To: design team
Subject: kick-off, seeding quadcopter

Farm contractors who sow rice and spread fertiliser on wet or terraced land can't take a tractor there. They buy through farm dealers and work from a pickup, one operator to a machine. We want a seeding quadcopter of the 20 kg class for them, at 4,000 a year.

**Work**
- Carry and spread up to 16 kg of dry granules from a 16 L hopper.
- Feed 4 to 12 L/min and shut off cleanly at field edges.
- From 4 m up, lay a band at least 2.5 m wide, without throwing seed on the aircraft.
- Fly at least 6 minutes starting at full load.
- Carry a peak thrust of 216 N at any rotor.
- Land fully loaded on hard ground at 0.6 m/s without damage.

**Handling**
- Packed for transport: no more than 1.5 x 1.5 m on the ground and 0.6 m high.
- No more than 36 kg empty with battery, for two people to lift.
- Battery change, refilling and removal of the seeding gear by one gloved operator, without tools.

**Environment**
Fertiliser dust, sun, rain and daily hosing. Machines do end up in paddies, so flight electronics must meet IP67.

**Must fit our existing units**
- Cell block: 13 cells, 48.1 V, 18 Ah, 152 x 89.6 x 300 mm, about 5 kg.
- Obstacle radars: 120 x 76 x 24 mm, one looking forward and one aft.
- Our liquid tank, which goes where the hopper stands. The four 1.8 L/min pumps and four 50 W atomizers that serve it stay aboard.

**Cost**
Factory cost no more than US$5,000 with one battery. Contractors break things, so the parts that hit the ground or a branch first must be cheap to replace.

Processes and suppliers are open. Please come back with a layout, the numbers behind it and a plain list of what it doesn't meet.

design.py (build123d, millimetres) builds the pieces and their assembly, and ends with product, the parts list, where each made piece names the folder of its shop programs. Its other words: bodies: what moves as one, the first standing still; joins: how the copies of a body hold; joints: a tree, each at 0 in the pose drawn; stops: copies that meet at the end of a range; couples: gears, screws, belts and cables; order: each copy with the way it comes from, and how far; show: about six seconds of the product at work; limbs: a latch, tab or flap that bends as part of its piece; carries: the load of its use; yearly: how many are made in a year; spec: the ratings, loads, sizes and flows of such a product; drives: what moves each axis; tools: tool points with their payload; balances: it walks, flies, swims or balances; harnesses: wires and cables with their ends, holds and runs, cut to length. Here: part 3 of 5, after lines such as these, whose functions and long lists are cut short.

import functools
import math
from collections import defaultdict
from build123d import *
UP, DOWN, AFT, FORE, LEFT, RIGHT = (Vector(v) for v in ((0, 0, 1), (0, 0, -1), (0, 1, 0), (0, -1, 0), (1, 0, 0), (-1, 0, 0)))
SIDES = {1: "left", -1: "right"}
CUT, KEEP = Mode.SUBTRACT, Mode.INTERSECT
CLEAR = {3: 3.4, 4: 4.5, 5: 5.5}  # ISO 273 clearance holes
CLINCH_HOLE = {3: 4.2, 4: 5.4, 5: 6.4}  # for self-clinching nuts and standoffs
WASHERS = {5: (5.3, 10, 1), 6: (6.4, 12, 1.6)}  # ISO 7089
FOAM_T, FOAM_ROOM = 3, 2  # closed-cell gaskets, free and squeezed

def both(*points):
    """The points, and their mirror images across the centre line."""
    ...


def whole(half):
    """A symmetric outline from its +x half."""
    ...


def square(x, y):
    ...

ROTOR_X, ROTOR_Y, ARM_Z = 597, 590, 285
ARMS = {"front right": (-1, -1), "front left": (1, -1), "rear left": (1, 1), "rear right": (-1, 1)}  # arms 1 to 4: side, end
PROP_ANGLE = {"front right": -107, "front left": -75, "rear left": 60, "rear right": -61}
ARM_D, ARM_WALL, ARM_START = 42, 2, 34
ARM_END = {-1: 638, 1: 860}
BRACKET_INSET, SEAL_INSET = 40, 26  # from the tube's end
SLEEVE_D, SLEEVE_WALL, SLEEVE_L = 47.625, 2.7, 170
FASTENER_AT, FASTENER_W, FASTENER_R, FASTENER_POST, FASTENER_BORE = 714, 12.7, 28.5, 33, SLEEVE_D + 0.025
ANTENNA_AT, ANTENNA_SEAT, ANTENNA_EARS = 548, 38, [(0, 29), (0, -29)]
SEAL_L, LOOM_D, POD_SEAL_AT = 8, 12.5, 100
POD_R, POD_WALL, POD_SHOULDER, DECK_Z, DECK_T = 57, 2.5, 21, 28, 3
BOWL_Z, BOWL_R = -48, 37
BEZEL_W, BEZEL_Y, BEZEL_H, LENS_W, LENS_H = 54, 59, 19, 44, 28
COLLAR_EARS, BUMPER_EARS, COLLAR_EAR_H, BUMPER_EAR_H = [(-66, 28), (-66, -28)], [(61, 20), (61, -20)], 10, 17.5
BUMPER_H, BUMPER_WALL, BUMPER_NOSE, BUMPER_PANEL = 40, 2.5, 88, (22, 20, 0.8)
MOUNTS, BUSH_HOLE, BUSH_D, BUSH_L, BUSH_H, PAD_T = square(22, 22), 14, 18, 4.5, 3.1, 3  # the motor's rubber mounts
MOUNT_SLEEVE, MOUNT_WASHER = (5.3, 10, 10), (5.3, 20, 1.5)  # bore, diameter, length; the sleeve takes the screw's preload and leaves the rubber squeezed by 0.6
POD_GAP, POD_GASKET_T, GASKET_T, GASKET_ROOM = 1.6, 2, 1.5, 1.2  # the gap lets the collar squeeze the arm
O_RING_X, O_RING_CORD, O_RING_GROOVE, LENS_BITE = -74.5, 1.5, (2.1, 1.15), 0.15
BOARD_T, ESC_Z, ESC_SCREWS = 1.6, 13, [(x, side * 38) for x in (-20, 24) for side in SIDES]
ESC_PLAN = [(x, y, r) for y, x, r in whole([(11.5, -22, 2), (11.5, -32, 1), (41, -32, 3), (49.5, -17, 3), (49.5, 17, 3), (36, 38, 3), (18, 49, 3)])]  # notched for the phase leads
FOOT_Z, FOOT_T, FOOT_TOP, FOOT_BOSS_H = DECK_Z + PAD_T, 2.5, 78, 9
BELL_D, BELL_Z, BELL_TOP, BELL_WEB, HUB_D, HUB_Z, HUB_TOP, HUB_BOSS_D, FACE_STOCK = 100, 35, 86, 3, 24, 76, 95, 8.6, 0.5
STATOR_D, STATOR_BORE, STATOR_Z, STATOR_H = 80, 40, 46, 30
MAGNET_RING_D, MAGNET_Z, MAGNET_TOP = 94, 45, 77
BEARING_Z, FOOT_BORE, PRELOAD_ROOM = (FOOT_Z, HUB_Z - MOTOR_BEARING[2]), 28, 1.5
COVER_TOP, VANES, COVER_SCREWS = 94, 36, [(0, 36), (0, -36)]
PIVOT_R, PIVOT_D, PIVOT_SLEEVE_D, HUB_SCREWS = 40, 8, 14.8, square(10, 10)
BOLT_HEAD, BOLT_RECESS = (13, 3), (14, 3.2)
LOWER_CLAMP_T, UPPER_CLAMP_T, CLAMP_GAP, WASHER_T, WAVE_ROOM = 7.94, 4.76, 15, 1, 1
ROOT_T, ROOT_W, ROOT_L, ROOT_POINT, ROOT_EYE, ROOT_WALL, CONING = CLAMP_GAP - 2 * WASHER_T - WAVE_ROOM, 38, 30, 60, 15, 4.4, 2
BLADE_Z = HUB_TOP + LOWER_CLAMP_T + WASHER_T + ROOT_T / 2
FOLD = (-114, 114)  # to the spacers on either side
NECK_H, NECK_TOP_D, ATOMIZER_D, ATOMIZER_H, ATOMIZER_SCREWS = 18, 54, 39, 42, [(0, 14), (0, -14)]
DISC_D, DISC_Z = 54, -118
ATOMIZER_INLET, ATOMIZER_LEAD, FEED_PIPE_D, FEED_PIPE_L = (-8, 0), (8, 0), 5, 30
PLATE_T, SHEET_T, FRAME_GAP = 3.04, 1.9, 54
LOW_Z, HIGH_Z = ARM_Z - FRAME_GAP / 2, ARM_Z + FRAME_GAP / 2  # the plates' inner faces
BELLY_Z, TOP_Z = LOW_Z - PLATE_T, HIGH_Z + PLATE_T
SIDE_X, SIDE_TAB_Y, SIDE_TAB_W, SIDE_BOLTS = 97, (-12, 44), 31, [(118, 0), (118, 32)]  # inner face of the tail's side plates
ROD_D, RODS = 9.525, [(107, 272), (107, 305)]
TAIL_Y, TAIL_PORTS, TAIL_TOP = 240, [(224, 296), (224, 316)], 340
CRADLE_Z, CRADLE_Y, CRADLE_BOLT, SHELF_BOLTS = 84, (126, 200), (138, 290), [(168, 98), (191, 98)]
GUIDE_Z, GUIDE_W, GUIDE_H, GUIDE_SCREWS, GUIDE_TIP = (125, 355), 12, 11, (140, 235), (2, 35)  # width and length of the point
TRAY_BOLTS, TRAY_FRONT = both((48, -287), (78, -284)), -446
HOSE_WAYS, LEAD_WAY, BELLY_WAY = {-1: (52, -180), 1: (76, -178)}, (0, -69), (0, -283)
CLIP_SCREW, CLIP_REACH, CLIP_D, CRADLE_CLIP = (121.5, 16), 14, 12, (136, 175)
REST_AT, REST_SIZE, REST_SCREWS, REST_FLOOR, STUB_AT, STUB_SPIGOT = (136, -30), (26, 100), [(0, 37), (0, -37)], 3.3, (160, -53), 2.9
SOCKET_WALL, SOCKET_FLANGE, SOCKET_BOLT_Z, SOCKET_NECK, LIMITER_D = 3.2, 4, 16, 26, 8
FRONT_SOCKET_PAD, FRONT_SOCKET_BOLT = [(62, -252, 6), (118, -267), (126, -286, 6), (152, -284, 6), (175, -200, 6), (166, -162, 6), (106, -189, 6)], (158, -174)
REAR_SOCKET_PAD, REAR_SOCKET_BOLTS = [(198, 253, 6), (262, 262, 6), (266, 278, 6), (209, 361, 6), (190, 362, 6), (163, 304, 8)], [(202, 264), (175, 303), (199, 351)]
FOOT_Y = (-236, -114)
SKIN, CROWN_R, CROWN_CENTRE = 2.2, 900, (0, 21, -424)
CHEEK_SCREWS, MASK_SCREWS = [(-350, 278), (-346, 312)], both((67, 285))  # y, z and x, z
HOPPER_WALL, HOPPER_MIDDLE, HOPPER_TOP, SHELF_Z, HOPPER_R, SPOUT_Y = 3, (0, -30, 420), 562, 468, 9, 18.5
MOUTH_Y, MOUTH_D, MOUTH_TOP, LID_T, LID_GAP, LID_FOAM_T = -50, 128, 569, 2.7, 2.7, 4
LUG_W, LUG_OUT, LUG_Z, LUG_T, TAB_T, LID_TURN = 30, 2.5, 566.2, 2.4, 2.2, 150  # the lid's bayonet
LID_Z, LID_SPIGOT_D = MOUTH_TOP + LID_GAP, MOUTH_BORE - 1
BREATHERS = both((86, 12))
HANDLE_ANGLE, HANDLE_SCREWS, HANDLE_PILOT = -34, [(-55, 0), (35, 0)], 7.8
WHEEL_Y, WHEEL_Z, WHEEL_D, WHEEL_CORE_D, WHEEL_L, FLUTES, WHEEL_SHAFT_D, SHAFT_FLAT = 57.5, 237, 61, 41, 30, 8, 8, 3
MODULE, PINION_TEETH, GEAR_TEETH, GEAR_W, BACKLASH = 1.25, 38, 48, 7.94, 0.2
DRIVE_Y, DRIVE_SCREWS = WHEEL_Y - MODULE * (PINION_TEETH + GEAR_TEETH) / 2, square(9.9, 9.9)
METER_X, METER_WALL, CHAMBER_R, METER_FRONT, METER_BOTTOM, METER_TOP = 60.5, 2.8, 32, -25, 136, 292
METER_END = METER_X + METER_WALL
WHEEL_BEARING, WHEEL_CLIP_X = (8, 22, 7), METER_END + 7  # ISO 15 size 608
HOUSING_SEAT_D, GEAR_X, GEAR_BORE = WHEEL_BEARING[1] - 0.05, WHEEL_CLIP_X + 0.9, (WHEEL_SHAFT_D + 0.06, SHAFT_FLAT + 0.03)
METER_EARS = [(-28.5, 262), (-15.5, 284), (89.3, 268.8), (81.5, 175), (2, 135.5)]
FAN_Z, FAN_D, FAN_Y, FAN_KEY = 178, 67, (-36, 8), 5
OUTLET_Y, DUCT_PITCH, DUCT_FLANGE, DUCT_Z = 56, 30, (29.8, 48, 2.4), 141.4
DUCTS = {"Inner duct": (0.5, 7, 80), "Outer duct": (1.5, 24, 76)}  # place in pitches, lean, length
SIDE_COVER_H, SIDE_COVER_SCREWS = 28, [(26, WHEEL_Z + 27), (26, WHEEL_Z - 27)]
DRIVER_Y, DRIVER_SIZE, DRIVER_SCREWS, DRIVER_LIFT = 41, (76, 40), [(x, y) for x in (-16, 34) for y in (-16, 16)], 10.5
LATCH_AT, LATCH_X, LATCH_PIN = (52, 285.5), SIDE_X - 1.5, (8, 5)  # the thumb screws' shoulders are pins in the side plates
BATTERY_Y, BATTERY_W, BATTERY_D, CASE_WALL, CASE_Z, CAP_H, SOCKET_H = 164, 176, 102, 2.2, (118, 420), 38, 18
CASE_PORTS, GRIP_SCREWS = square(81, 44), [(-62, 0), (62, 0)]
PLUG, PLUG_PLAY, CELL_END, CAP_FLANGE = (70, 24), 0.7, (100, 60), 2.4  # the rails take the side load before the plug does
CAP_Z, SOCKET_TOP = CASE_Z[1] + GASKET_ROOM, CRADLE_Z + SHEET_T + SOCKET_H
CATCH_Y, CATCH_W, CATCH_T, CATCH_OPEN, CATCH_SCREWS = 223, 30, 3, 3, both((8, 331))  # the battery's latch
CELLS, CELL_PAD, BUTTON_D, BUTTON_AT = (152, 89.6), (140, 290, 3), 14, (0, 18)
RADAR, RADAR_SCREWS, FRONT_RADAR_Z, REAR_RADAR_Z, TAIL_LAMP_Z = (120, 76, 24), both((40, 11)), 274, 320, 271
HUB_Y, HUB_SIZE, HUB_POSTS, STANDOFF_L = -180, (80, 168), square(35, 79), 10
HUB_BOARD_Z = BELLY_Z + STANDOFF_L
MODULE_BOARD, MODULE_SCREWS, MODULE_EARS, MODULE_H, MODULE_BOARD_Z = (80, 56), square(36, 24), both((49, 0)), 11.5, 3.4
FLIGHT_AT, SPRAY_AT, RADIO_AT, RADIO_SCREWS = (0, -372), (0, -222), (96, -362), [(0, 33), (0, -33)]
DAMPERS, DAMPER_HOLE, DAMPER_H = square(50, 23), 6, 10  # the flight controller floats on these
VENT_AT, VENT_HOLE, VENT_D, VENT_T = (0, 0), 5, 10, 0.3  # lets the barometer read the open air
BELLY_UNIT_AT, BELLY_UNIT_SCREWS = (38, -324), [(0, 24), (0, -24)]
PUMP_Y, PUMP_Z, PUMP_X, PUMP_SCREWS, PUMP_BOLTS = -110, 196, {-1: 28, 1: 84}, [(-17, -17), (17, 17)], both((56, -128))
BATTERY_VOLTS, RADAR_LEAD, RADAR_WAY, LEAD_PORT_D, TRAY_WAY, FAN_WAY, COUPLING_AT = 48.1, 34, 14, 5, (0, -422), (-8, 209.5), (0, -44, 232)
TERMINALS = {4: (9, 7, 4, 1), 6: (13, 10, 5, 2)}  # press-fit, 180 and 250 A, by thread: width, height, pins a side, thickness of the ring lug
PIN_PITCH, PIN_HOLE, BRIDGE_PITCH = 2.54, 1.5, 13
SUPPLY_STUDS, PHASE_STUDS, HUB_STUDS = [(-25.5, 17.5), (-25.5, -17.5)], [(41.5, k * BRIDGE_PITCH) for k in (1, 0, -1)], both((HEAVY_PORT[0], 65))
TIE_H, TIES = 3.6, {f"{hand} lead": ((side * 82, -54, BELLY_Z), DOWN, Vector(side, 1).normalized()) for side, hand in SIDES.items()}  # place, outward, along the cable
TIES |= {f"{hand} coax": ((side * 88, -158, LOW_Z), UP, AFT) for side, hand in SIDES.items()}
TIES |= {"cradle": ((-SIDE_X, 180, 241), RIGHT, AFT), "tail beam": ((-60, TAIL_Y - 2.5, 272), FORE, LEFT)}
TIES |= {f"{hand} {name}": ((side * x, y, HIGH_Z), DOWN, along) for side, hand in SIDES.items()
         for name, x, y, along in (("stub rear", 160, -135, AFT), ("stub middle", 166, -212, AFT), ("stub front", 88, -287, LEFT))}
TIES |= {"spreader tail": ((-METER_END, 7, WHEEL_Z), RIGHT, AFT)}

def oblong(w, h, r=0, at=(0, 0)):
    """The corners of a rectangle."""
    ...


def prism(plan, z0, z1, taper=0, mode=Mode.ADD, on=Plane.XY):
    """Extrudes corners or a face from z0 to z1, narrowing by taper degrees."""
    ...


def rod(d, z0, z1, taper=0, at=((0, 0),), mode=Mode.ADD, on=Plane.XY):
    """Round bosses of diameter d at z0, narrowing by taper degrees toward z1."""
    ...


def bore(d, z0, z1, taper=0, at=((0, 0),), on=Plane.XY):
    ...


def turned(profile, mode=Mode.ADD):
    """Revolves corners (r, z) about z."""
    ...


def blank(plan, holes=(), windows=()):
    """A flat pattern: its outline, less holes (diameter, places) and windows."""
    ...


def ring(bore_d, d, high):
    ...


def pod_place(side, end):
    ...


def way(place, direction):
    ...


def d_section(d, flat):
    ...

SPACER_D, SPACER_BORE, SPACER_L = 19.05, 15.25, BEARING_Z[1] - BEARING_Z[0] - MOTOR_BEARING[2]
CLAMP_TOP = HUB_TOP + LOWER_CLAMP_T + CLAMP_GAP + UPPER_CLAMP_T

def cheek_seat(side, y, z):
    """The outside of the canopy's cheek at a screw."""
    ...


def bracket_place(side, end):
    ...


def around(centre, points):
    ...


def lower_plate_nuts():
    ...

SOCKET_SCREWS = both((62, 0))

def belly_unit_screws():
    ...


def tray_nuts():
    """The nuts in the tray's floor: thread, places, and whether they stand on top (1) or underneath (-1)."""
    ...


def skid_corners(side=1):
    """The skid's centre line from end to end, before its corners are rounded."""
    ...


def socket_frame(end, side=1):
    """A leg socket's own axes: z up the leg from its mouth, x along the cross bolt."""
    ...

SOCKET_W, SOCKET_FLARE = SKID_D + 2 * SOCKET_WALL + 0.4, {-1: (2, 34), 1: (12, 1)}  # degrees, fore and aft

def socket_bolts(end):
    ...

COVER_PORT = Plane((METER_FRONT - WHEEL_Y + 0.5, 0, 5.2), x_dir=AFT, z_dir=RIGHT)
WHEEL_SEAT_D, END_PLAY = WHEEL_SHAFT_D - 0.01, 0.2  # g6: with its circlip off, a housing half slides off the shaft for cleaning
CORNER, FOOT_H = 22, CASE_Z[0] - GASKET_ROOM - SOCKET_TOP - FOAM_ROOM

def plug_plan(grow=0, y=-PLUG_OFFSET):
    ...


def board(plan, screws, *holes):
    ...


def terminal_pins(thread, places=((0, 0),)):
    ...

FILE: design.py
def make_speed_controller():
    return board(ESC_PLAN, ESC_SCREWS, (PIN_HOLE, terminal_pins(4, SUPPLY_STUDS + PHASE_STUDS)))


def make_power_hub():
    return board(oblong(*HUB_SIZE, 3), HUB_POSTS, (PIN_HOLE, terminal_pins(6, HUB_STUDS)))


def make_flight_controller():
    return board(oblong(*MODULE_BOARD, 3), MODULE_SCREWS)


def make_spray_hub():
    return board(oblong(*MODULE_BOARD, 3), MODULE_SCREWS)


def make_spreader_driver():
    return board(oblong(*DRIVER_SIZE, 3), DRIVER_SCREWS)


PORT_ROW_Y, PORT_PITCH, PORT_SLOT, PORT_COLLAR, BOOT_H = 22, 22, (59, 9), (1.6, 4), 14


def module_body(inset=0):
    with BuildPart() as body:
        prism(oblong(MODULE_BOARD[0] + 7 - 2 * inset, MODULE_BOARD[1] + 7 - 2 * inset, 6 - inset), 0, MODULE_H - inset, 1.5)
    return body.part


def port_plan(grow=0):
    return oblong(PORT_SLOT[0] + 2 * grow, PORT_SLOT[1] + 2 * grow, 1.5 + grow)


def make_module_cover():
    """Finned case of the flight controller and of the spray hub, with a collar for a boot over each row of sockets."""
    with BuildPart() as cover:
        add(module_body())
        prism(oblong(2 * MODULE_EARS[0][0] + 11, 13, 5), 0, 3, 2)
        add(module_body(1.8), mode=CUT)
        rod(7.4, MODULE_H - 1, MODULE_BOARD_Z + BOARD_T, 3, MODULE_SCREWS)
        bore(2.6, MODULE_BOARD_Z + BOARD_T, MODULE_H, 1, MODULE_SCREWS)
        bore(CLEAR[4], 0, 3, at=MODULE_EARS)
        with GridLocations(6.5, 0, 12, 1):
            prism(oblong(2.2, 26), MODULE_H, MODULE_H + 6, 3)
        with GridLocations(0, 2 * PORT_ROW_Y, 1, 2):
            prism(port_plan(PORT_COLLAR[0]), MODULE_H, MODULE_H + PORT_COLLAR[1], 1.5)
            prism(port_plan(), MODULE_H + PORT_COLLAR[1], MODULE_H - 2, -1.5, CUT)
    return cover.part


BOOT_HOLES = [(LEAD_PORT_D, [(0, 0)]), (3, both((PORT_PITCH, 0)))]


def make_port_boot():
    """Stretched over a collar, it shuts in a row of plugs; its holes close on their leads."""
    with BuildPart() as boot:
        prism(port_plan(PORT_COLLAR[0] + 1.2), 0, BOOT_H, 1.5)
        prism(port_plan(PORT_COLLAR[0] - 0.4), 0, BOOT_H - 2, 1.5, CUT)
        for d, places in BOOT_HOLES:
            bore(d, BOOT_H - 2, BOOT_H, at=places)
    return boot.part


MODULE_GASKET = whole([(43.5, -31.5, 6), (43.5, -6.5, 1), (54.5, -6.5, 5), (54.5, 6.5, 5), (43.5, 6.5, 1), (43.5, 31.5, 6)]), oblong(*MODULE_BOARD, 3)


def make_module_gasket():
    with BuildPart() as gasket:
        extrude(blank(MODULE_GASKET[0], [(CLEAR[4], MODULE_EARS)], MODULE_GASKET[1:]), GASKET_T)
    return gasket.part


def module_floor_flat():
    return blank(oblong(112, 65, 5), [(CLINCH_HOLE[4], MODULE_EARS), (DAMPER_HOLE, DAMPERS), (VENT_HOLE, [VENT_AT])])


def make_module_floor():
    """Shuts the flight controller's case, and stands on its dampers."""
    with BuildPart() as floor:
        extrude(module_floor_flat(), SHEET_T)
    return floor.part


# Standard parts


def hex_socket(across, top, deep):
    prism([(across / math.sqrt(3) * math.cos(k * math.pi / 3), across / math.sqrt(3) * math.sin(k * math.pi / 3)) for k in range(6)], top, top - deep, mode=CUT)


def shank(d, long, top=0):
    turned([(0, -long), (0.38 * d, -long), (d / 2, 0.12 * d - long), (d / 2, top), (0, top)])


def make_cap_screw(d, long):
    head, key = {3: (5.5, 2.5), 4: (7, 3), 5: (8.5, 4), 6: (10, 5)}[d]
    with BuildPart() as screw:
        turned([(0, 0), (head / 2, 0), (head / 2, 0.9 * d), (0.45 * head, d), (0, d)])
        shank(d, long)
        hex_socket(key, d, 0.55 * d)
    return screw.part


def make_button_screw(d, long):
    with BuildPart() as screw:
        turned([(0, 0), (0.95 * d, 0), (0.95 * d, 0.08 * d), (0.86 * d, 0.22 * d), (0.42 * d, 0.55 * d), (0, 0.55 * d)])
        shank(d, long)
        hex_socket(d / 2 + 0.5, 0.55 * d, 0.33 * d)
    return screw.part


def make_tapping_screw(long):
    with BuildPart() as screw:
        turned([(0, -long), (0.3, -long), (1.45, 2.3 - long), (1.45, 0), (2.75, 0), (2.75, 1.4), (1.8, 2.4), (0, 2.4)])
        hex_socket(2.2, 2.4, 1.3)
    return screw.part


def make_thumb_screw():
    r, long = LATCH_PIN[0] / 2, LATCH_PIN[1]
    with BuildPart() as screw:
        turned([(0, 0), (r, 0), (r, long), (6, long), (6, long + 7.5, 1), (10, long + 7.5, 0.5), (10, long + 11.5, 0.5), (0, long + 11.5)])
        shank(5, 7)
    return screw.part


def make_lock_nut(d):
    across, hexagon, high = {4: (7, 3.2, 5), 5: (8, 4.7, 6.2), 6: (10, 5.2, 7)}[d]
    with BuildPart() as nut:
        with BuildSketch():
            RegularPolygon(across / 2, 6, major_radius=False)
        extrude(amount=hexagon)
        rod(across - 0.5, hexagon, high, 15)
        bore(d, 0, high)
    return nut.part


def make_clinch_nut(d):
    body, high = {3: (6.3, 1.5), 4: (7.9, 2), 5: (8.7, 2)}[d]
    with BuildPart() as nut:
        turned([(d / 2, -0.9), (CLINCH_HOLE[d] / 2, -0.9), (CLINCH_HOLE[d] / 2, 0), (body / 2, 0), (body / 2, high), (d / 2, high)])
    return nut.part


def make_insert():
    with BuildPart() as insert:
        turned(oblong(0.5, 8, at=(2.75, -4)))
    return insert.part


def make_inner_ring(bore_d, d, wide):
    return ring(bore_d, bore_d + 0.32 * (d - bore_d), wide)


def make_outer_ring(bore_d, d, wide):
    """With balls and seals."""
    r, race = d / 2, bore_d / 2 + 0.16 * (d - bore_d) + 0.05
    with BuildPart() as outer:
        turned([(race, 0.3), (r - 2, 0.3), (r - 2, 0), (r, 0), (r, wide), (r - 2, wide), (r - 2, wide - 0.3), (race, wide - 0.3)])
    return outer.part


def make_circlip(groove, thick, lug):
    with BuildPart() as clip:
        rod(groove + lug, 0, thick, at=[(0, lug / 8)])
        eyes = both((0.8 * lug, -math.sqrt((groove / 2 + lug / 2) ** 2 - (0.8 * lug) ** 2)))
        rod(lug + 0.1, 0, thick, at=eyes)
        bore(groove, 0, thick)
        bore(0.4 * lug, 0, thick, at=eyes)
        prism(oblong(0.7 * lug, groove, at=(0, -groove / 2)), 0, thick, mode=CUT)
    return clip.part


def make_wave_washer(bore_d, d, high, thick=0.3):
    with BuildPart() as washer:
        add(ring(bore_d, d, high))
        for start, (z0, z1) in ((0, (0, high - thick)), (60, (thick, high))):
            with PolarLocations(d / 2, 3, start):
                prism(oblong(d / 2, 0.47 * bore_d), z0, z1, mode=CUT)
    return washer.part


def make_p_clip():
    """The cable runs along y above the origin; the screw is at +x."""
    r = CLIP_D / 2 + 1.2
    with BuildPart() as clip:
        rod(2 * r, -5, 5, at=[(0, r)], on=Plane.XZ)
        prism([(1, -5), (CLIP_REACH + 5, -5, 4), (CLIP_REACH + 5, 5, 4), (1, 5)], 0, 2.4)
        bore(CLIP_D, -5, 5, at=[(0, r)], on=Plane.XZ)
        bore(4.4, 0, 3, at=[(CLIP_REACH, 0)])
    return clip.part


def make_tie_mount():
    """The cable runs along x, and the tie through the bridge across it."""
    with BuildPart() as mount:
        prism(oblong(13, 13, 1), 0, 1.2)
        prism(oblong(8, 3), 1.2, TIE_H)
        prism(oblong(3.4, 4), 1.2, 2.6, mode=CUT)
    return mount.part


def make_o_ring():
    with BuildPart() as seal:
        Torus((ARM_D + O_RING_CORD) / 2, O_RING_CORD / 2)
    return seal.part


def make_grommet(hole, bore_d, flange, thick, panel):
    lip = [(hole / 2, 0), (flange / 2, 0), (flange / 2, thick, 1), (bore_d / 2, thick, 0.4)]
    with BuildPart() as grommet:
        turned([*lip, *[(r, -panel - z, *corner) for r, z, *corner in reversed(lip)]])
    return grommet.part


def make_damper():
    """A hollow ball with a neck and a lip at each end; its middle is z = 0."""
    neck, seat = DAMPER_HOLE / 2, DAMPER_H / 2
    half = [(6.5, 2, 3), (4.5, seat), (neck, seat), (neck, seat + SHEET_T), (4.5, seat + SHEET_T), (neck, seat + SHEET_T + 2), (1.5, seat + SHEET_T + 2), (1.5, seat - 1), (5, 1.5, 2)]
    with BuildPart() as damper:
        turned([*half, *[(r, -z, *corner) for r, z, *corner in reversed(half)]])
    return damper.part


def make_blind_plug(hole, panel):
    r = hole / 2
    with BuildPart() as plug:
        turned([(0, 1.5), (r + 1.5, 1.5, 0.8), (r + 1.5, 0), (r, 0), (r, -panel), (r + 0.8, -panel), (r - 0.5, -panel - 2), (0, -panel - 2)])
    return plug.part


def make_terminal(thread):
    wide, high, *_ = TERMINALS[thread]
    with BuildPart() as terminal:
        prism(oblong(wide + 0.2, wide + 0.2), 0, high)
        rod(PIN_HOLE + 0.05, 0, -3, at=terminal_pins(thread))
        bore(thread, 1, high)
    return terminal.part


# Units as sold


WINDING_Z = STATOR_Z - 5


def make_stator():
    """24 wound teeth; z as on the pod."""
    with BuildPart() as stator:
        rod(STATOR_BORE + 12, STATOR_Z, STATOR_Z + STATOR_H)
        with PolarLocations(32.5, 24):
            prism(oblong(16, 3.5), STATOR_Z, STATOR_Z + STATOR_H)
            prism([(-5.5, -3.2), (5.5, -4.5), (5.5, 4.5), (-5.5, 3.2)], WINDING_Z, STATOR_Z + STATOR_H + 5)
        rod(STATOR_D, 0, 100, mode=KEEP)
        bore(STATOR_BORE, 0, 100)
    return stator.part


def make_magnet_ring():
    """28 magnets in a steel yoke; z as on the pod."""
    with BuildPart() as rotor:
        rod(MAGNET_RING_D, MAGNET_Z, MAGNET_TOP)
        bore(MAGNET_RING_D - 7, MAGNET_Z, MAGNET_TOP)
        with PolarLocations(STATOR_D / 2 + 2.5, 28):
            prism(oblong(4, 7.5), STATOR_Z, STATOR_Z + STATOR_H)
    return rotor.part


def make_thermal_pad():
    with BuildPart() as pad:
        rod(30, 0, GASKET_T)
    return pad.part


def make_atomizer_motor():
    """Sealed motor with a feed passage from its nipple to the disc; its top is z = 0."""
    r = ATOMIZER_D / 2
    with BuildPart() as motor:
        turned([(0, 0), (r, 0), (r, -14), (r - 1, -15), (r - 1, -ATOMIZER_H + 5), (r + 1, -ATOMIZER_H + 3), (r + 1, -ATOMIZER_H), (0, -ATOMIZER_H)])
        rod(FEED_PIPE_D, 0, FEED_PIPE_L, at=[ATOMIZER_INLET])
        bore(3, FEED_PIPE_L, -ATOMIZER_H, at=[ATOMIZER_INLET])
        bore(3, 0, -11, at=ATOMIZER_SCREWS)
        bore(4.1, -ATOMIZER_H, 14 - ATOMIZER_H)
    return motor.part


def make_atomizer_shaft():
    """The disc's underside is z = 0."""
    with BuildPart() as shaft:
        prism(d_section(4, 1.5), -1.5, 9)
        turned(oblong(1, 0.5, at=(2.4, -0.25)), CUT)  # DIN 471 groove 3.8 x 0.5
        rod(4, 9, 23.95)
    return shaft.part


PUMP_HEAD, PUMP_BARBS, PUMP_BARB_L = 26, both((12, 18)), 8


def make_pump():
    """Head along +z, gearmotor along -z."""
    with BuildPart() as pump:
        prism(oblong(53, 53, 12), 0, PUMP_HEAD)
        rod(28, 0, -56)
        rod(5, PUMP_HEAD, PUMP_HEAD + PUMP_BARB_L, at=PUMP_BARBS)
        bore(30.2, 6, PUMP_HEAD, at=[(0, -2)])
        bore(3, 0, 8, at=PUMP_SCREWS)
    return pump.part


def make_pump_rotor():
    with BuildPart() as rotor:
        rod(30, 6, 9)
        rod(30, PUMP_HEAD - 4, PUMP_HEAD - 1)
        rod(6, 9, PUMP_HEAD)
        with PolarLocations(9.5, 3):
            rod(10, 9, PUMP_HEAD - 4)
            rod(4, 9, PUMP_HEAD)
    return rotor.part


GEARMOTOR_L = 106

def make_gearmotor():
    with BuildPart() as motor:
        turned([(4.1, 2.5), (11, 2.5), (11, 0), (18, 0), (18, -39.5), (17.9, -39.5), (17.9, -96.5, 1), (16, -96.5), (16, -GEARMOTOR_L), (0, -GEARMOTOR_L), (0, -7), (4.1, -7)])
        bore(3, 0, -7, at=DRIVE_SCREWS)
    return motor.part


def make_gearmotor_shaft():
    with BuildPart() as shaft:
        rod(WHEEL_SHAFT_D, -7, 5)
        prism(d_section(WHEEL_SHAFT_D, SHAFT_FLAT), 5, 20)
    return shaft.part


def make_blower():
    """Shroud with inlet guard, stator vanes and motor; z is the aircraft's y."""
    r, (y0, y1) = FAN_D / 2, FAN_Y
    with BuildPart() as fan:
        turned([(r + 2, y0), (r + 4.5, y0), (r + 4.5, METER_FRONT), (r, METER_FRONT), (r, METER_FRONT + 3.2), (r + 1.5, METER_FRONT + 3.2), (r + 1.5, METER_FRONT + 5), (r, METER_FRONT + 5), (r, y1), (r - 1.2, y1), (r - 1.2, y0 + 8)])
        rod(28, -12, y1)
        prism(oblong(FAN_KEY, 2.6, at=(0, -r - 0.5)), METER_FRONT, METER_FRONT + 3.2)
        with PolarLocations(17, 8):
            prism(oblong(38, 1.4), y0, y0 + 2)
        with PolarLocations(23, 4):
            prism(oblong(20, 1.4), -8, y1)
        for hoop in (16, 26):
            turned(oblong(1.4, 2, at=(hoop, y0 + 1)))
        bore(4.1, -12, -4)
    return fan.part


def make_blower_impeller():
    with BuildPart() as impeller:
        turned([(0, -30), (6, -29), (13, -23), (13, -13), (2, -13), (2, -4), (0, -4)])
        with PolarLocations(0, 7):
            prism([(-6, -22.5), (-4.5, -22.5), (6, -14), (4.5, -14)], 10, 31.2, on=Plane.YZ)
    return impeller.part


def make_radar():
    """Its back is z = 0; two lens domes stand on the radome."""
    with BuildPart() as radar:
        prism(oblong(*RADAR[:2], 8), 0, RADAR[2])
        fillet(radar.edges().group_by(Axis.Z)[-1], 3)
        with GridLocations(64, 0, 2, 1):
            prism(whole([(19, -30, 5), (19, 8, 10), (11, 30, 5)]), RADAR[2], RADAR[2] + 2, 30)
        bore(4, 0, 8, at=RADAR_SCREWS)
        prism(oblong(6.6, 4.6, at=(0, -RADAR_LEAD)), 0, 3.2, mode=CUT)  # JST GH socket
    return radar.part


def make_rtk_antenna():
    with BuildPart() as antenna:
        turned([(0, -9), (6, -9), (6, 0), (17, 0), (20.5, 5), (20.5, 24, 2), (13.5, 30), (13.5, 70), (14.5, 70), (14.5, 77, 2), (0, 77)])
    return antenna.part


def make_radio_antenna():
    with BuildPart() as antenna:
        turned([(0, -9), (6, -9), (6, 0), (12, 0), (12, 10), (10, 13), (8.5, 80, 3), (0, 80)])
    return antenna.part


def make_cellular_antenna():
    with BuildPart() as antenna:
        turned([(0, -STUB_SPIGOT), (4.9, -STUB_SPIGOT, 0.5), (4.9, 0), (9, 0), (9, 8, 2), (5.5, 11), (5, 34, 3), (0, 34)])
    return antenna.part


RADIO_BOX, BELLY_BOX = (44, 54, 22), (38, 36, 40)


def flanged_box(size, screws):
    with BuildPart() as box:
        prism(oblong(*size[:2], 4), 0, size[2])
        fillet(box.edges().group_by(Axis.Z)[-1], 2)
        prism(oblong(12, 2 * screws[0][1] + 9, 4), 0, 2.5)
        bore(CLEAR[3], 0, 3, at=screws)
    return box.part


def make_searchlight():
    with BuildPart() as lamp:
        add(flanged_box(BELLY_BOX, BELLY_UNIT_SCREWS))
        turned([(0, BELLY_BOX[2]), (15, BELLY_BOX[2]), (11, BELLY_BOX[2] + 4, 5), (0, BELLY_BOX[2] + 4)])
    return lamp.part


def make_tail_lamp():
    with BuildPart() as lamp:
        prism(oblong(70, 14, 5), 0, 10, 5)
    return lamp.part


def make_breather():
    with BuildPart() as plug:
        turned([(0, -6), (3.5, -6), (4.45, -3.2), (4.45, -HOPPER_WALL - 0.2), (4, -HOPPER_WALL - 0.2), (4, 0), (8, 0), (7, 12, 3), (0, 12)])
    return plug.part


def make_vent_membrane():
    """Passes air and keeps out water"""
    with BuildPart() as membrane:
        rod(VENT_D, 0, VENT_T)
    return membrane.part


def make_cell_block():
    """13 pouch cells in a sleeve, over their management board and plug; z from the floor."""
    floor = SOCKET_TOP + FOAM_ROOM + 2.4 + GASKET_ROOM
    with BuildPart() as cells:
        prism(oblong(*CELLS, 3), CASE_Z[0] + 1, CASE_Z[1] - 1)
        prism(oblong(*CELL_END, 8), floor, CASE_Z[1] + 5.6)
        rod(BUTTON_D, CASE_Z[1], CASE_Z[1] + 10.5, at=[BUTTON_AT])  # power switch
        prism(plug_plan(), floor, SOCKET_TOP - 12)
    return cells.part


SOCKET_LEAD = (50, -21, 11)


def make_battery_socket():
    with BuildPart() as socket:
        prism(whole([(SOCKET_LEAD[0], -30, 3), (SOCKET_LEAD[0], -10), (70, -10, 4), (70, 18, 4)]), 0, SOCKET_H)
        rod(14, SOCKET_H, SOCKET_H + FOAM_ROOM, at=SOCKET_SCREWS)  # the pack stands on these ears, clear of the contacts
        prism(plug_plan(PLUG_PLAY), SOCKET_H, 3.5, mode=CUT)
        bore(3, 0, -18, at=both((25, 5)), on=Plane.XZ)  # drains
        bore(4, 0, 10, at=SOCKET_SCREWS)
    return socket.part


# Assembly: where each copy goes, and at which step

PLACES, BODIES, ORDER, JOINS, JOINTS, COUPLES, DRIVES = defaultdict(list), defaultdict(list, frame=[]), [], [], [], [], []


class Bench:
    """A sequence of steps. Places and directions are given in the axes of origin; a named bench is built aside as a group."""

    def __init__(self, name=None, origin=Location(), body="frame"):
        self.name, self.origin, self.body, self.steps = name, origin, body, [] if name else ORDER

    def step(self, names, side, travel):
        self.steps.append({"put": names, **({"from": way(self.origin, side), "travel": travel} if self.steps else {})})

    def copy(self, piece, place, body=None):
        PLACES[piece].append(self.origin * place)
        name = f"{piece}-{len(PLACES[piece])}"
        if (body or self.body) != "frame":
            BODIES[body or self.body].append(name)
        return name

    def put(self, piece, places=Location(), side=UP, travel=40, join=None, body=None):
        """Fits one copy or a list of them; join is (the copy that holds them, how)."""
        names = [self.copy(piece, place, body) for place in (places if isinstance(places, list) else [places])]
        self.step(names, side, travel)
        JOINS.extend([name, *join] for name in names if join)
        return names if isinstance(places, list) else names[0]

    def unit(self, fixed, moving, place, body, side=UP, travel=40, shift=Location()):
        """Fits the two parts of a bought unit."""
        names = [self.copy(fixed, place), self.copy(moving, place * shift, body)]
        self.step(names, side, travel)
        return names

    def fasten(self, piece, points, z, up=1, on=Plane.XY, travel=20, join=None):
        """Fasteners that bear on a face at z over the plane, and come from above (1) or below (-1) it."""
        return self.put(piece, [on.location * Location((p[0], p[1], z), (90 - 90 * up, 0, 0)) for p in points], on.z_dir * up, travel, join)

    def take(self, group, side=UP, travel=100):
        ORDER.append({"group": group.name, "steps": group.steps})
        self.step([f"@{group.name}"], side, travel)


FLIP = Rot(180, 0, 0)
ESC_PLACE, HUB_PLACE = Pos(0, 0, ESC_Z) * FLIP, Pos(0, HUB_Y, HUB_BOARD_Z)
FLIGHT_PLACE, SPRAY_PLACE = Pos(*FLIGHT_AT, LOW_Z + 2 * SHEET_T + DAMPER_H + GASKET_ROOM), Pos(*SPRAY_AT, BELLY_Z - GASKET_ROOM) * FLIP


def spindle(name, place, by=None, rated=0, peak=0, rpm=0):
    """An endless hinge about a place's z axis, with its drive."""
    JOINTS.append({"name": name, "type": "hinge", "on": "frame", "moves": name, "at": place.position, "axis": way(place, UP)})
    if by:
        DRIVES.append({"joint": name, "by": by, "rated": rated, "peak": peak, "speed": 6 * rpm})


def rotor_place(arm):
    return Location(pod_place(*ARMS[arm]).position, (0, 0, PROP_ANGLE[arm]))


def build_motor(arm):
    rotor = f"{arm} rotor"
    spinning = Bench(f"{arm} bell", rotor_place(arm), rotor)
    bell = spinning.put("Motor bell")
    magnets = spinning.put("Magnet ring", side=DOWN, travel=50, join=(bell, "glue"))
    shaft = spinning.put("Motor shaft", travel=80, join=(bell, "press"))
    spinning.put("Cooling cover", Pos(0, 0, COVER_TOP))
    spinning.fasten("Button screw M3x12", COVER_SCREWS, COVER_TOP)

    motor = Bench(f"{arm} motor", pod_place(*ARMS[arm]))
    foot = motor.put("Motor foot")
    outer, _ = motor.unit("Motor bearing outer", "Motor bearing inner", Pos(0, 0, BEARING_Z[0]), rotor, DOWN, 20)
    JOINS.append([outer, foot, "press"])
    stator = motor.put("Stator", join=(foot, "glue"), travel=50)
    motor.put("Bearing spacer", Pos(0, 0, BEARING_Z[1] - SPACER_L), travel=45, body=rotor)
    motor.put("Wave washer", Pos(0, 0, BEARING_Z[1] - PRELOAD_ROOM))
    motor.unit("Motor bearing outer", "Motor bearing inner", Pos(0, 0, BEARING_Z[1]), rotor, UP, 20)
    motor.take(spinning, travel=70)
    motor.put("Circlip 15", Pos(0, 0, FOOT_Z - 1), DOWN, 10, (shaft, "snap"), rotor)
    spindle(rotor, rotor_place(arm) * Pos(0, 0, STATOR_Z), [stator, magnets], 6.5, 11, 4090)  # 1,500 W at 2,200 rpm, 100 A, and the speed without load
    return motor


def build_power_board(name, piece, place, thread, studs):
    bench = Bench(name, place)
    bare = bench.put(piece)
    bench.fasten(f"Terminal M{thread}", studs, BOARD_T, join=(bare, "press"))
    return bench


def lug_top(thread):
    """Over the board's back: where a terminal's screw bears on its ring lug."""
    return BOARD_T + TERMINALS[thread][1] + TERMINALS[thread][3]


def build_drive(arm):
    drive = Bench(f"{arm} drive", pod_place(*ARMS[arm]))
    base = drive.put("Motor base")
    drive.put("Lead bush", Pos(0, 0, DECK_Z - DECK_T), DOWN, join=(base, "press"))
    drive.put("Motor pad", Pos(0, 0, DECK_Z))
    drive.put("Mount bush", [Pos(x, y, DECK_Z - BUSH_L) for x, y in MOUNTS], DOWN)
    drive.take(build_motor(arm), travel=30)
    drive.fasten("Mount sleeve", MOUNTS, FOOT_Z, -1, travel=40)
    drive.fasten("Mount washer", MOUNTS, FOOT_Z - MOUNT_SLEEVE[2], -1, travel=40)
    drive.fasten("Button screw M5x20", MOUNTS, FOOT_Z - MOUNT_SLEEVE[2] - MOUNT_WASHER[2], -1, travel=45)
    drive.put("Thermal pad", Pos(0, 0, ESC_Z), DOWN, join=(base, "glue"))
    drive.take(build_power_board(f"{arm} controller", "Speed controller", drive.origin * ESC_PLACE, 4, SUPPLY_STUDS + PHASE_STUDS), DOWN, 40)
    drive.fasten("Cap screw M3x8", ESC_SCREWS, ESC_Z - BOARD_T, -1, travel=25)
    drive.fasten("Button screw M4x6", PHASE_STUDS, lug_top(4), on=Plane(ESC_PLACE))
    drive.put("Pod lens", [Location((0, side * (BEZEL_Y - POD_WALL - 0.55), 0), (-90 * side, 0, 0)) for side in SIDES], DOWN, join=(base, "glue"))
    return drive


def build_atomizer(arm):
    disc, bench = f"{arm} atomizer", Bench(f"{arm} bowl", pod_place(*ARMS[arm]))
    bench.put("Pod bowl")
    bench.put("Pod gasket")
    bench.put("Neck gasket", Pos(0, 0, BOWL_Z - GASKET_T), DOWN)
    bench.put("Atomizer neck", Pos(0, 0, BOWL_Z), DOWN)
    motor = bench.unit("Atomizer motor", "Atomizer shaft", Pos(0, 0, BOWL_Z - NECK_H), disc, DOWN, shift=Pos(0, 0, DISC_Z - BOWL_Z + NECK_H))
    bench.fasten("Cap screw M3x30", ATOMIZER_SCREWS, BOWL_Z + DECK_T, travel=80)
    bench.put("Atomizer disc", Pos(0, 0, DISC_Z), DOWN, 15, (motor[1], "press"), disc)
    bench.put("Circlip 4", Pos(0, 0, DISC_Z - 0.4), DOWN, 10, (motor[1], "snap"), disc)
    spindle(disc, bench.origin * Pos(0, 0, DISC_Z + 15), motor, 0.022, 0.06, 16000)
    return bench


def build_arm(arm):
    side, end = ARMS[arm]
    bench, along = Bench(f"{arm} arm", pod_place(side, end)), Plane.YZ.location
    tube = bench.put("Rear arm tube" if end > 0 else "Front arm tube")
    bench.put("Root sleeve", Pos(-ARM_END[end], 0, 0), RIGHT, SLEEVE_L + 10, (tube, "glue"))
    bench.put("Loom seal", Pos(SEAL_INSET - ARM_END[end], 0, 0) * along, RIGHT, 50, (tube, "press"))
    bench.put("Loom seal", Pos(-POD_SEAL_AT, 0, 0) * along, LEFT, 80, (tube, "press"))
    if end > 0:
        bench.put("Side fastener", Plane((-FASTENER_AT, 0, 0), x_dir=AFT * side, z_dir=LEFT).location, RIGHT, SLEEVE_L + 10)
        for turn, up, antenna in ((Location(), UP, "RTK antenna"), (FLIP, DOWN, "Radio antenna")):
            bench.put("Antenna clamp", Pos(-ANTENNA_AT, 0, 0) * turn, up)
            bench.put(antenna, Pos(-ANTENNA_AT, 0, 0) * turn * Pos(0, 0, ANTENNA_SEAT), up)
        bench.fasten("Cap screw M4x16", around((-ANTENNA_AT, 0), ANTENNA_EARS), 4.3)
        bench.fasten("Lock nut M4", around((-ANTENNA_AT, 0), ANTENNA_EARS), -4.3, -1)
    bench.put("O-ring", Pos(O_RING_X, 0, 0) * along, LEFT, 50)
    bench.take(build_drive(arm), UP, 60)
    bench.fasten("Button screw M4x6", SUPPLY_STUDS, lug_top(4), on=Plane(ESC_PLACE))
    bench.take(build_atomizer(arm), DOWN, 60)
    bench.fasten("Cap screw M5x20", COLLAR_EARS, -COLLAR_EAR_H, -1, travel=30)
    bench.put("Pod bumper", side=LEFT, travel=60)
    bench.fasten("Bumper limiter", BUMPER_EARS, -BUMPER_EAR_H, -1)
    bench.fasten("Button screw M4x30", BUMPER_EARS, -BUMPER_H / 2, -1, travel=40)
    return bench


def fit_propeller(aircraft, arm):
    rotor, hand, pivots = f"{arm} rotor", math.prod(ARMS[arm]), both((PIVOT_R, 0))
    bench, seat = Bench(f"{arm} propeller", rotor_place(arm), rotor), HUB_TOP + LOWER_CLAMP_T
    bench.put("Lower clamp", Pos(0, 0, HUB_TOP))
    bench.fasten("Blade bolt", pivots, HUB_TOP + BOLT_RECESS[1], -1, travel=40)
    bench.fasten("Pivot sleeve", pivots, seat, travel=35)
    for letter, turn in (("a", 0), ("b", 180)):
        pivot, name = Rot(0, 0, turn) * Pos(PIVOT_R, 0, BLADE_Z), f"{arm} blade {letter}"
        bench.put("Blade washer", pivot * Pos(0, 0, -ROOT_T / 2 - WASHER_T))
        blade = bench.put("Blade CCW" if hand > 0 else "Blade CW", pivot, body=name)
        washer = bench.put("Blade washer", pivot * Pos(0, 0, ROOT_T / 2))
        bench.put("Blade spring", pivot * Pos(0, 0, ROOT_T / 2 + WASHER_T))
        JOINTS.append({"name": name, "type": "hinge", "on": rotor, "moves": name, "at": (bench.origin * pivot).position, "axis": UP * hand, "range": FOLD, "holds_by": [washer, blade]})
    bench.fasten("Clamp spacer", HUB_SCREWS, seat)
    bench.put("Upper clamp", Pos(0, 0, seat + CLAMP_GAP))
    bench.fasten("Washer M6", pivots, CLAMP_TOP)
    bench.fasten("Lock nut M6", pivots, CLAMP_TOP + WASHERS[6][2])
    aircraft.take(bench, travel=50)
    BODIES[rotor] += aircraft.fasten("Cap screw M4x40", HUB_SCREWS, CLAMP_TOP, on=Plane(rotor_place(arm)), travel=45)


def build_module(name, bare_board, place):
    bench = Bench(name, place)
    bench.put("Module cover")
    bench.put(bare_board, Pos(0, 0, MODULE_BOARD_Z), DOWN)
    bench.fasten("Tapping screw 2.9x6.5", MODULE_SCREWS, MODULE_BOARD_Z, -1)
    return bench


def fit_boots(aircraft, cover, place):
    return aircraft.fasten("Port boot", [(0, row * PORT_ROW_Y) for row in SIDES], MODULE_H, on=Plane(place), travel=15, join=(cover, "press"))


def clip_place(side, on_cradle):
    """A P-clip of a battery lead: on the cradle's leg, or under the lower plate."""
    if on_cradle:
        return Plane((side * SIDE_X, *CRADLE_CLIP), x_dir=AFT, z_dir=LEFT * side).location
    return Plane((side * (CLIP_SCREW[0] - CLIP_REACH), CLIP_SCREW[1], BELLY_Z), x_dir=LEFT * side, z_dir=DOWN).location


def fit_ties(bench, holder, *names):
    for at, up, along in map(TIES.get, names):
        bench.put("Tie mount", Plane(at, x_dir=along, z_dir=up).location, up, 10, (holder, "glue"))


def build_cradle():
    bench = Bench("cradle")
    bench.put("Battery shelf")
    socket = bench.put("Battery socket", Pos(0, BATTERY_Y, CRADLE_Z + SHEET_T))
    bench.put("Socket seal", Pos(0, BATTERY_Y, SOCKET_TOP), join=(socket, "glue"))
    bench.fasten("Button screw M4x10", around((0, BATTERY_Y), SOCKET_SCREWS), CRADLE_Z, -1)
    for side in SIDES:
        inner, clip_screw = side * (SIDE_X - SHEET_T), [(CRADLE_CLIP[0] + CLIP_REACH, CRADLE_CLIP[1])]
        hanger = bench.put("Battery hanger", Plane.YZ.offset(min(inner, side * SIDE_X)).location, LEFT * side)
        bench.fasten("Clinch nut M5", [*REAR_SOCKET_BOLTS, CRADLE_BOLT], inner, -side, Plane.YZ, join=(hanger, "press"))
        bench.put("P-clip", clip_place(side, True), LEFT * side)
        bench.fasten("Button screw M4x10", clip_screw, side * (SIDE_X + 2.4), side, Plane.YZ)
        bench.fasten("Lock nut M4", clip_screw, inner, -side, Plane.YZ)
        bench.fasten("Button screw M4x10", SHELF_BOLTS, side * SIDE_X, side, Plane.YZ)
        bench.fasten("Lock nut M4", SHELF_BOLTS, inner - side * SHEET_T, -side, Plane.YZ, 12)
        bench.put("Battery guide", Location((inner, BATTERY_Y, 0), (0, 0, 90 - 90 * side)), RIGHT * side)
        bench.fasten("Tapping screw 2.9x9.5", [(BATTERY_Y, z) for z in GUIDE_SCREWS], side * SIDE_X, side, Plane.YZ)
    fit_ties(bench, hanger, "cradle")
    return bench


def build_frame(aircraft):
    lower = aircraft.put("Lower plate", Pos(0, 0, BELLY_Z))
    aircraft.fasten("Clinch nut M5", both(FRONT_SOCKET_BOLT), LOW_Z, join=(lower, "press"))
    aircraft.fasten("Clinch nut M4", lower_plate_nuts(), LOW_Z, join=(lower, "press"))
    aircraft.put("Standoff", [Pos(x, y, BELLY_Z) for x, y in around((0, HUB_Y), HUB_POSTS)], DOWN, 20, (lower, "press"))
    aircraft.fasten("Hose grommet", both(*HOSE_WAYS.values()), LOW_Z, join=(lower, "snap"))
    aircraft.fasten("Grommet", [BELLY_WAY], LOW_Z, join=(lower, "snap"))
    fit_ties(aircraft, lower, "left lead", "right lead", "left coax", "right coax")
    for side, hand in SIDES.items():
        bench, bolts = Bench(f"{hand} side"), [(side * x, y) for x, y in SIDE_BOLTS]
        plate = bench.put(f"Side plate {hand}")
        bench.fasten("Clinch nut M5", bolts, LOW_Z + PLATE_T, join=(plate, "press"))
        bench.fasten("Clinch nut M5", bolts, HIGH_Z - PLATE_T, -1, join=(plate, "press"))
        bench.fasten("Clinch nut M4", [(side * CLIP_SCREW[0], CLIP_SCREW[1])], LOW_Z + PLATE_T, join=(plate, "press"))
        aircraft.take(bench)
    aircraft.fasten("Button screw M5x10", both(*SIDE_BOLTS), BELLY_Z, -1)
    aircraft.put("P-clip", [clip_place(side, False) for side in SIDES], DOWN)
    aircraft.fasten("Button screw M4x12", both(CLIP_SCREW), BELLY_Z - 2.4, -1)
    aircraft.put("Cross rod", [Plane.YZ.location * Pos(*p) for p in RODS], travel=120)
    beam = aircraft.put("Tail beam", side=AFT, travel=60)
    aircraft.put("Battery latch", side=FORE)
    aircraft.fasten("Button screw M4x10", CATCH_SCREWS, CATCH_T - CATCH_Y, on=Plane.XZ)
    aircraft.take(build_cradle(), DOWN, 130)
    fit_ties(aircraft, beam, "tail beam")
    for side in SIDES:
        aircraft.fasten("Button screw M5x12", RODS, side * (SIDE_X + PLATE_T), side, Plane.YZ)
        aircraft.fasten("Button screw M5x10", [CRADLE_BOLT], side * (SIDE_X + PLATE_T), side, Plane.YZ)
        aircraft.fasten("Button screw M4x10", TAIL_PORTS, side * (SIDE_X + PLATE_T), side, Plane.YZ)
    aircraft.put("Radar", Plane((0, TAIL_Y, REAR_RADAR_Z), x_dir=RIGHT, z_dir=AFT).location, AFT)
    aircraft.fasten("Button screw M4x8", around((0, REAR_RADAR_Z), RADAR_SCREWS), 2.5 - TAIL_Y, on=Plane.XZ)
    aircraft.put("Tail lamp", Plane((0, TAIL_Y, TAIL_LAMP_Z), x_dir=RIGHT, z_dir=AFT).location, AFT, join=(beam, "glue"))
    aircraft.take(build_power_board("hub", "Power hub", HUB_PLACE, 6, HUB_STUDS), travel=40)
    aircraft.fasten("Button screw M3x6", around((0, HUB_Y), HUB_POSTS), HUB_BOARD_Z + BOARD_T)
    aircraft.put("Lower bay seal")
    aircraft.fasten("Cap screw M6x10", HUB_STUDS, lug_top(6), on=Plane(HUB_PLACE))


def fit_arms(aircraft):
    """Each arm is laid in its lower bracket, with a stand under its pod until the upper plate is bolted down."""
    aircraft.put("Arm bracket", [bracket_place(*arm) * FLIP for arm in ARMS.values()])
    for arm in ARMS:
        aircraft.take(build_arm(arm), travel=80)
    aircraft.put("Arm bracket", [bracket_place(*arm) for arm in ARMS.values()])
    aircraft.put("Upper bay seal")
    deck = Bench("deck")
    upper = deck.put("Upper plate", Pos(0, 0, HIGH_Z))
    fit_ties(deck, upper, *(name for name in TIES if "stub" in name))
    aircraft.take(deck, travel=80)
    aircraft.fasten("Button screw M5x10", both(*SIDE_BOLTS), TOP_Z)
    aircraft.fasten("Cellular antenna", both(STUB_AT), TOP_Z, join=(upper, "glue"))
    aircraft.put("Hopper rest", [Location((side * REST_AT[0], REST_AT[1], TOP_Z), (0, 0, 90 - 90 * side)) for side in SIDES])
    aircraft.fasten("Button screw M3x6", both(*around(REST_AT, REST_SCREWS)), TOP_Z + REST_FLOOR, travel=40)


def pump_place(side, end):
    return Plane.XZ.location * Pos(side * PUMP_X[end], PUMP_Z, -PUMP_Y)


def fit_belly(aircraft):
    aircraft.put("Pump bracket", side=DOWN)
    aircraft.fasten("Button screw M4x8", PUMP_BOLTS, BELLY_Z - SHEET_T, -1)
    for arm, (side, end) in ARMS.items():
        pump = aircraft.unit("Pump", "Pump rotor", pump_place(side, end), f"{arm} pump", FORE, 65, Pos(0, -2))
        aircraft.fasten("Cap screw M3x8", PUMP_SCREWS, -SHEET_T, -1, Plane(pump_place(side, end)))
        spindle(f"{arm} pump", pump_place(side, end) * Pos(0, -2, 12), pump, 0.4, 1.2, 400)
    aircraft.put("Module gasket", SPRAY_PLACE * Pos(0, 0, -GASKET_ROOM), DOWN)
    aircraft.take(build_module("spray module", "Spray hub", SPRAY_PLACE), DOWN, 40)
    aircraft.fasten("Button screw M4x10", MODULE_EARS, 3, on=Plane(SPRAY_PLACE))
    boots = fit_boots(aircraft, "Module cover-1", SPRAY_PLACE)
    aircraft.fasten("Blind plug", [(0, -PORT_ROW_Y)], MODULE_H + BOOT_H, on=Plane(SPRAY_PLACE), join=(boots[1], "snap"))


def build_avionics():
    bench, deck = Bench("avionics"), LOW_Z + SHEET_T
    tray = bench.put("Nose tray")
    for d, places, up in tray_nuts():
        bench.fasten(f"Clinch nut M{d}", places, deck if up > 0 else LOW_Z, up, join=(tray, "press"))
    bench.fasten("Clinch nut M3", MASK_SCREWS, -TRAY_FRONT - SHEET_T, -1, Plane.XZ, join=(tray, "press"))
    for seat in (cheek_seat(side, y, z) for side in SIDES for y, z in CHEEK_SCREWS):
        bench.fasten("Clinch nut M4", [(0, 0)], -SKIN - SHEET_T, -1, seat, join=(tray, "press"))
    bench.fasten("Small grommet", [TRAY_WAY], deck, join=(tray, "snap"))
    bench.put("Radar", Plane.XZ.location * Pos(0, FRONT_RADAR_Z, -TRAY_FRONT), FORE)
    bench.fasten("Button screw M4x8", around((0, FRONT_RADAR_Z), RADAR_SCREWS), -TRAY_FRONT - SHEET_T, -1, Plane.XZ)
    raft = Bench("raft", Pos(*FLIGHT_AT, deck + DAMPER_H))
    floor = raft.put("Module floor")
    raft.fasten("Clinch nut M4", MODULE_EARS, 0, -1, join=(floor, "press"))
    raft.fasten("Vent membrane", [VENT_AT], 0, -1, join=(floor, "glue"))
    dampers = raft.fasten("Damper", DAMPERS, -DAMPER_H / 2, -1, join=(floor, "snap"))
    bench.take(raft, travel=70)
    JOINS.extend([damper, tray, "snap"] for damper in dampers)
    bench.put("Module gasket", FLIGHT_PLACE * Pos(0, 0, -GASKET_ROOM))
    bench.take(build_module("flight module", "Flight controller", FLIGHT_PLACE), travel=70)
    bench.fasten("Button screw M4x8", MODULE_EARS, 3, on=Plane(FLIGHT_PLACE))
    for side, above, below in ((1, "RTK receiver", "Terrain radar"), (-1, "Data link", "Searchlight")):
        bench.put(above, Pos(side * RADIO_AT[0], RADIO_AT[1], deck))
        bench.put(below, Pos(side * BELLY_UNIT_AT[0], BELLY_UNIT_AT[1], LOW_Z) * FLIP * Rot(0, 0, 90), DOWN)
    bench.fasten("Button screw M3x6", both(*around(RADIO_AT, RADIO_SCREWS)), deck + 2.5)
    bench.fasten("Button screw M3x6", belly_unit_screws(), LOW_Z - 2.5, -1, travel=50)
    return bench


def fit_skid(aircraft, side):
    bench, hand, pad = Bench(f"{SIDES[side]} skid"), SIDES[side], SIDE_X + PLATE_T + SOCKET_FLANGE
    skid = bench.put(f"Skid {hand}")
    toe, heel = skid_corners(side)[2:4]
    sleeve = bench.copy("Skid sleeve", Plane(toe + (heel - toe) * (FOOT_Y[0] - toe.Y) / (heel.Y - toe.Y), z_dir=heel - toe).location)
    bench.steps.append({"put": [sleeve], "along": skid})
    JOINS.append([sleeve, skid, "glue"])
    for end, name in ((-1, "Front"), (1, "Rear")):
        frame = socket_frame(end, side)
        across = Plane(frame.location * Plane.YZ.location)
        socket = bench.put(f"{name} socket {hand}", frame.location, frame.z_dir, 50)
        if end < 0:
            bench.fasten("Limiter", [(side * x, y) for x, y in socket_bolts(end)], BELLY_Z - SOCKET_FLANGE, join=(socket, "press"))
        else:
            bench.fasten("Limiter", REAR_SOCKET_BOLTS, side * pad, -side, Plane.YZ, join=(socket, "press"))
        bench.fasten("Button screw M5x40", [(0, SOCKET_BOLT_Z)], side * (SOCKET_W / 2 + 0.2), side, across, 50)
        bench.fasten("Lock nut M5", [(0, SOCKET_BOLT_Z)], -side * (SOCKET_W / 2 + 0.2), -side, across)
    aircraft.take(bench, (LEFT * side + DOWN * 2.5).normalized(), 150)
    aircraft.fasten("Washer M5", REAR_SOCKET_BOLTS, side * pad, side, Plane.YZ, 150)
    aircraft.fasten("Cap screw M5x12", REAR_SOCKET_BOLTS, side * (pad + WASHERS[5][2]), side, Plane.YZ, 150)


def build_spreader():
    across = Plane.YZ.location
    axis, drive_axis = Pos(WHEEL_Y, WHEEL_Z), Pos(DRIVE_Y, WHEEL_Z)
    left = Bench("geared half", across)
    housings = {1: left.put("Meter housing left")}
    motor = left.unit("Gearmotor", "Gearmotor shaft", drive_axis * Pos(0, 0, METER_X), "meter pinion", DOWN, 90, Rot(0, 0, 180 / PINION_TEETH))
    left.fasten("Cap screw M3x8", around((DRIVE_Y, WHEEL_Z), DRIVE_SCREWS), METER_END)
    left.put("Wiper", side=DOWN, travel=70)

    wheel = Bench("wheel", across * axis, "metering wheel")
    shaft = wheel.put("Wheel shaft")
    for k in range(4):
        wheel.put("Wheel segment", Pos(0, 0, (k - 1.5) * WHEEL_L), travel=160)

    bench = Bench("spreader")
    hopper = bench.put("Hopper")
    bench.fasten("Breather", BREATHERS, HOPPER_TOP, join=(hopper, "snap"))
    bench.take(left, LEFT, 260)
    bench.take(wheel, RIGHT, 160)
    fan_place = Location((0, 0, FAN_Z), (-90, 0, 0))
    fan = bench.unit("Blower", "Blower impeller", fan_place, "blower", RIGHT, 80)
    spindle("blower", fan_place, fan, 0.06, 0.12, 30000)
    for side, name in ((1, "Outer duct"), (1, "Inner duct"), (-1, "Inner duct"), (-1, "Outer duct")):
        pitches, lean, _ = DUCTS[name]
        bench.put(name, Location((side * pitches * DUCT_PITCH, OUTLET_Y, DUCT_Z), (0, 0, 90 - 90 * side)) * Rot(0, -lean, 0), RIGHT, 120)
    housings[-1] = bench.put("Meter housing right", across, RIGHT, 200)
    bench.fasten("Tapping screw 2.9x9.5", METER_EARS, -3, -1, Plane.YZ)
    for side, turn in ((1, Location()), (-1, FLIP)):
        face, out = across * axis * turn, LEFT * side
        bench.fasten("Insert M5", [LATCH_AT], side * LATCH_X, side, Plane.YZ, join=(housings[side], "press"))  # melted in
        outer, _ = bench.unit("Wheel bearing outer", "Wheel bearing inner", face * Pos(0, 0, METER_END), "metering wheel", out)
        JOINS.append([outer, housings[side], "press"])
        gasket = bench.put("Side gasket", face * Pos(0, 0, METER_END), out, join=(housings[side], "glue"))
        bench.put("Circlip 8", face * Pos(0, 0, WHEEL_CLIP_X + END_PLAY * (side < 0)), out, 20, (shaft, "snap"), "metering wheel")
        if side > 0:
            gear = bench.put("Wheel gear", face * Pos(0, 0, GEAR_X), out, 30, body="metering wheel")
            bench.put("Circlip 8", face * Pos(0, 0, GEAR_X + GEAR_W + END_PLAY), out, 20, (shaft, "snap"), "metering wheel")
            pinion = bench.put("Pinion", across * drive_axis * Location((0, 0, GEAR_X), (0, 0, 180 / PINION_TEETH)), out, 30, (motor[1], "glue"), "meter pinion")  # the flat drives it
            bench.put("Blind plug", face * Pos(0, 0, METER_END) * COVER_PORT.location, FORE, 15, (gasket, "snap"))
        else:
            seat = face * Pos(DRIVER_Y - WHEEL_Y, 0, METER_END + DRIVER_LIFT)
            fit_ties(bench, housings[side], "spreader tail")
            bench.put("Spreader driver", seat, out)
            bench.fasten("Tapping screw 2.9x9.5", DRIVER_SCREWS, BOARD_T, on=Plane(seat))
        bench.put("Side cover", face * Pos(0, 0, METER_END), out)
        bench.fasten("Tapping screw 2.9x9.5", SIDE_COVER_SCREWS, side * (METER_END + SIDE_COVER_H), side, Plane.YZ)
    ratio = GEAR_TEETH / PINION_TEETH
    spindle("metering wheel", across * axis * FLIP, motor, 1.7, 1.7, 110 / ratio)  # its top runs aft, under the wiper; the driver limits the current to 0.94 A
    spindle("meter pinion", across * drive_axis * Pos(0, 0, METER_X) * FLIP)
    COUPLES.append({"follows": "meter pinion", "drive": "metering wheel", "ratio": -ratio, "between": [pinion, gear]})
    return bench


def fit_lid(aircraft):
    bench, across = Bench("lid", Pos(0, MOUTH_Y, LID_Z), "hopper lid"), Rot(0, 0, HANDLE_ANGLE)
    lid = bench.put("Hopper lid")
    foam = bench.put("Lid gasket", Pos(0, 0, -LID_FOAM_T), DOWN, join=(lid, "press"))  # stretched over the spigot
    bench.put("Lid handle", across * Location((0, 0, LID_T), (90, 0, 0)))
    bench.fasten("Tapping screw 2.9x9.5", HANDLE_SCREWS, 0, -1, Plane(across))
    aircraft.take(bench, travel=30)
    pivot = {"at": bench.origin.position, "axis": UP}
    ORDER[-1]["turn"] = pivot | {"angle": 60}
    JOINTS.append({"name": "hopper lid", "type": "hinge", "on": "frame", "moves": "hopper lid", **pivot, "range": [0, LID_TURN], "holds_by": [foam, "Hopper-1"]})  # past 30 degrees it lifts off

def build_battery():
    bench, foot = Bench("battery pack", Pos(0, BATTERY_Y), "battery"), CASE_Z[0] - GASKET_ROOM
    lid = Bench("battery top", Pos(0, BATTERY_Y, CAP_Z), "battery")
    cap = lid.put("Battery cap")
    lid.put("Battery grip", Pos(0, 0, CAP_H - 8))
    lid.fasten("Tapping screw 2.9x9.5", GRIP_SCREWS, CAP_H - 10.4, -1, travel=40)
    bench.put("Battery case")
    bench.put("Case gasket", Pos(0, 0, CASE_Z[0]) * FLIP, DOWN)
    bench.put("Battery foot", Pos(0, 0, foot) * FLIP, DOWN)
    bench.fasten("Button screw M4x10", CASE_PORTS, foot - CAP_FLANGE, -1)
    cells = Bench("cells", bench.origin, "battery")
    block = cells.put("Cell block")
    for side in SIDES:
        cells.fasten("Cell pad", [(0, sum(CASE_Z) / 2)], side * CELLS[1] / 2, side, Plane.XZ, join=(block, "glue"))
    cells.put("Plug gasket", Pos(0, 0, SOCKET_TOP + FOAM_ROOM + 2.4 + GASKET_ROOM - GASKET_T), DOWN, join=(block, "glue"))
    bench.take(cells, travel=340)
    bench.put("Button boot", Pos(0, 0, CASE_Z[1] + 5.6))
    bench.put("Case gasket", Pos(0, 0, CASE_Z[1]))
    bench.take(lid, travel=30)
    bench.fasten("Button screw M4x10", CASE_PORTS, CAP_Z + CAP_FLANGE)
    bench.fasten("Battery corner", square((BATTERY_W - CORNER) / 2 + 1, (BATTERY_D - CORNER) / 2 + 1), CAP_Z + CAP_FLANGE, travel=45, join=(cap, "glue"))
    JOINTS.append({"name": "battery", "type": "slide", "on": "frame", "moves": "battery", "at": [0, BATTERY_Y, ARM_Z], "axis": UP, "range": [0, 290], "comes_out": True,
                   "after": {"battery latch": CATCH_OPEN}, "holds_by": "hand"})  # unlatched it is lifted by its grip, and drops back on its seat
    return bench
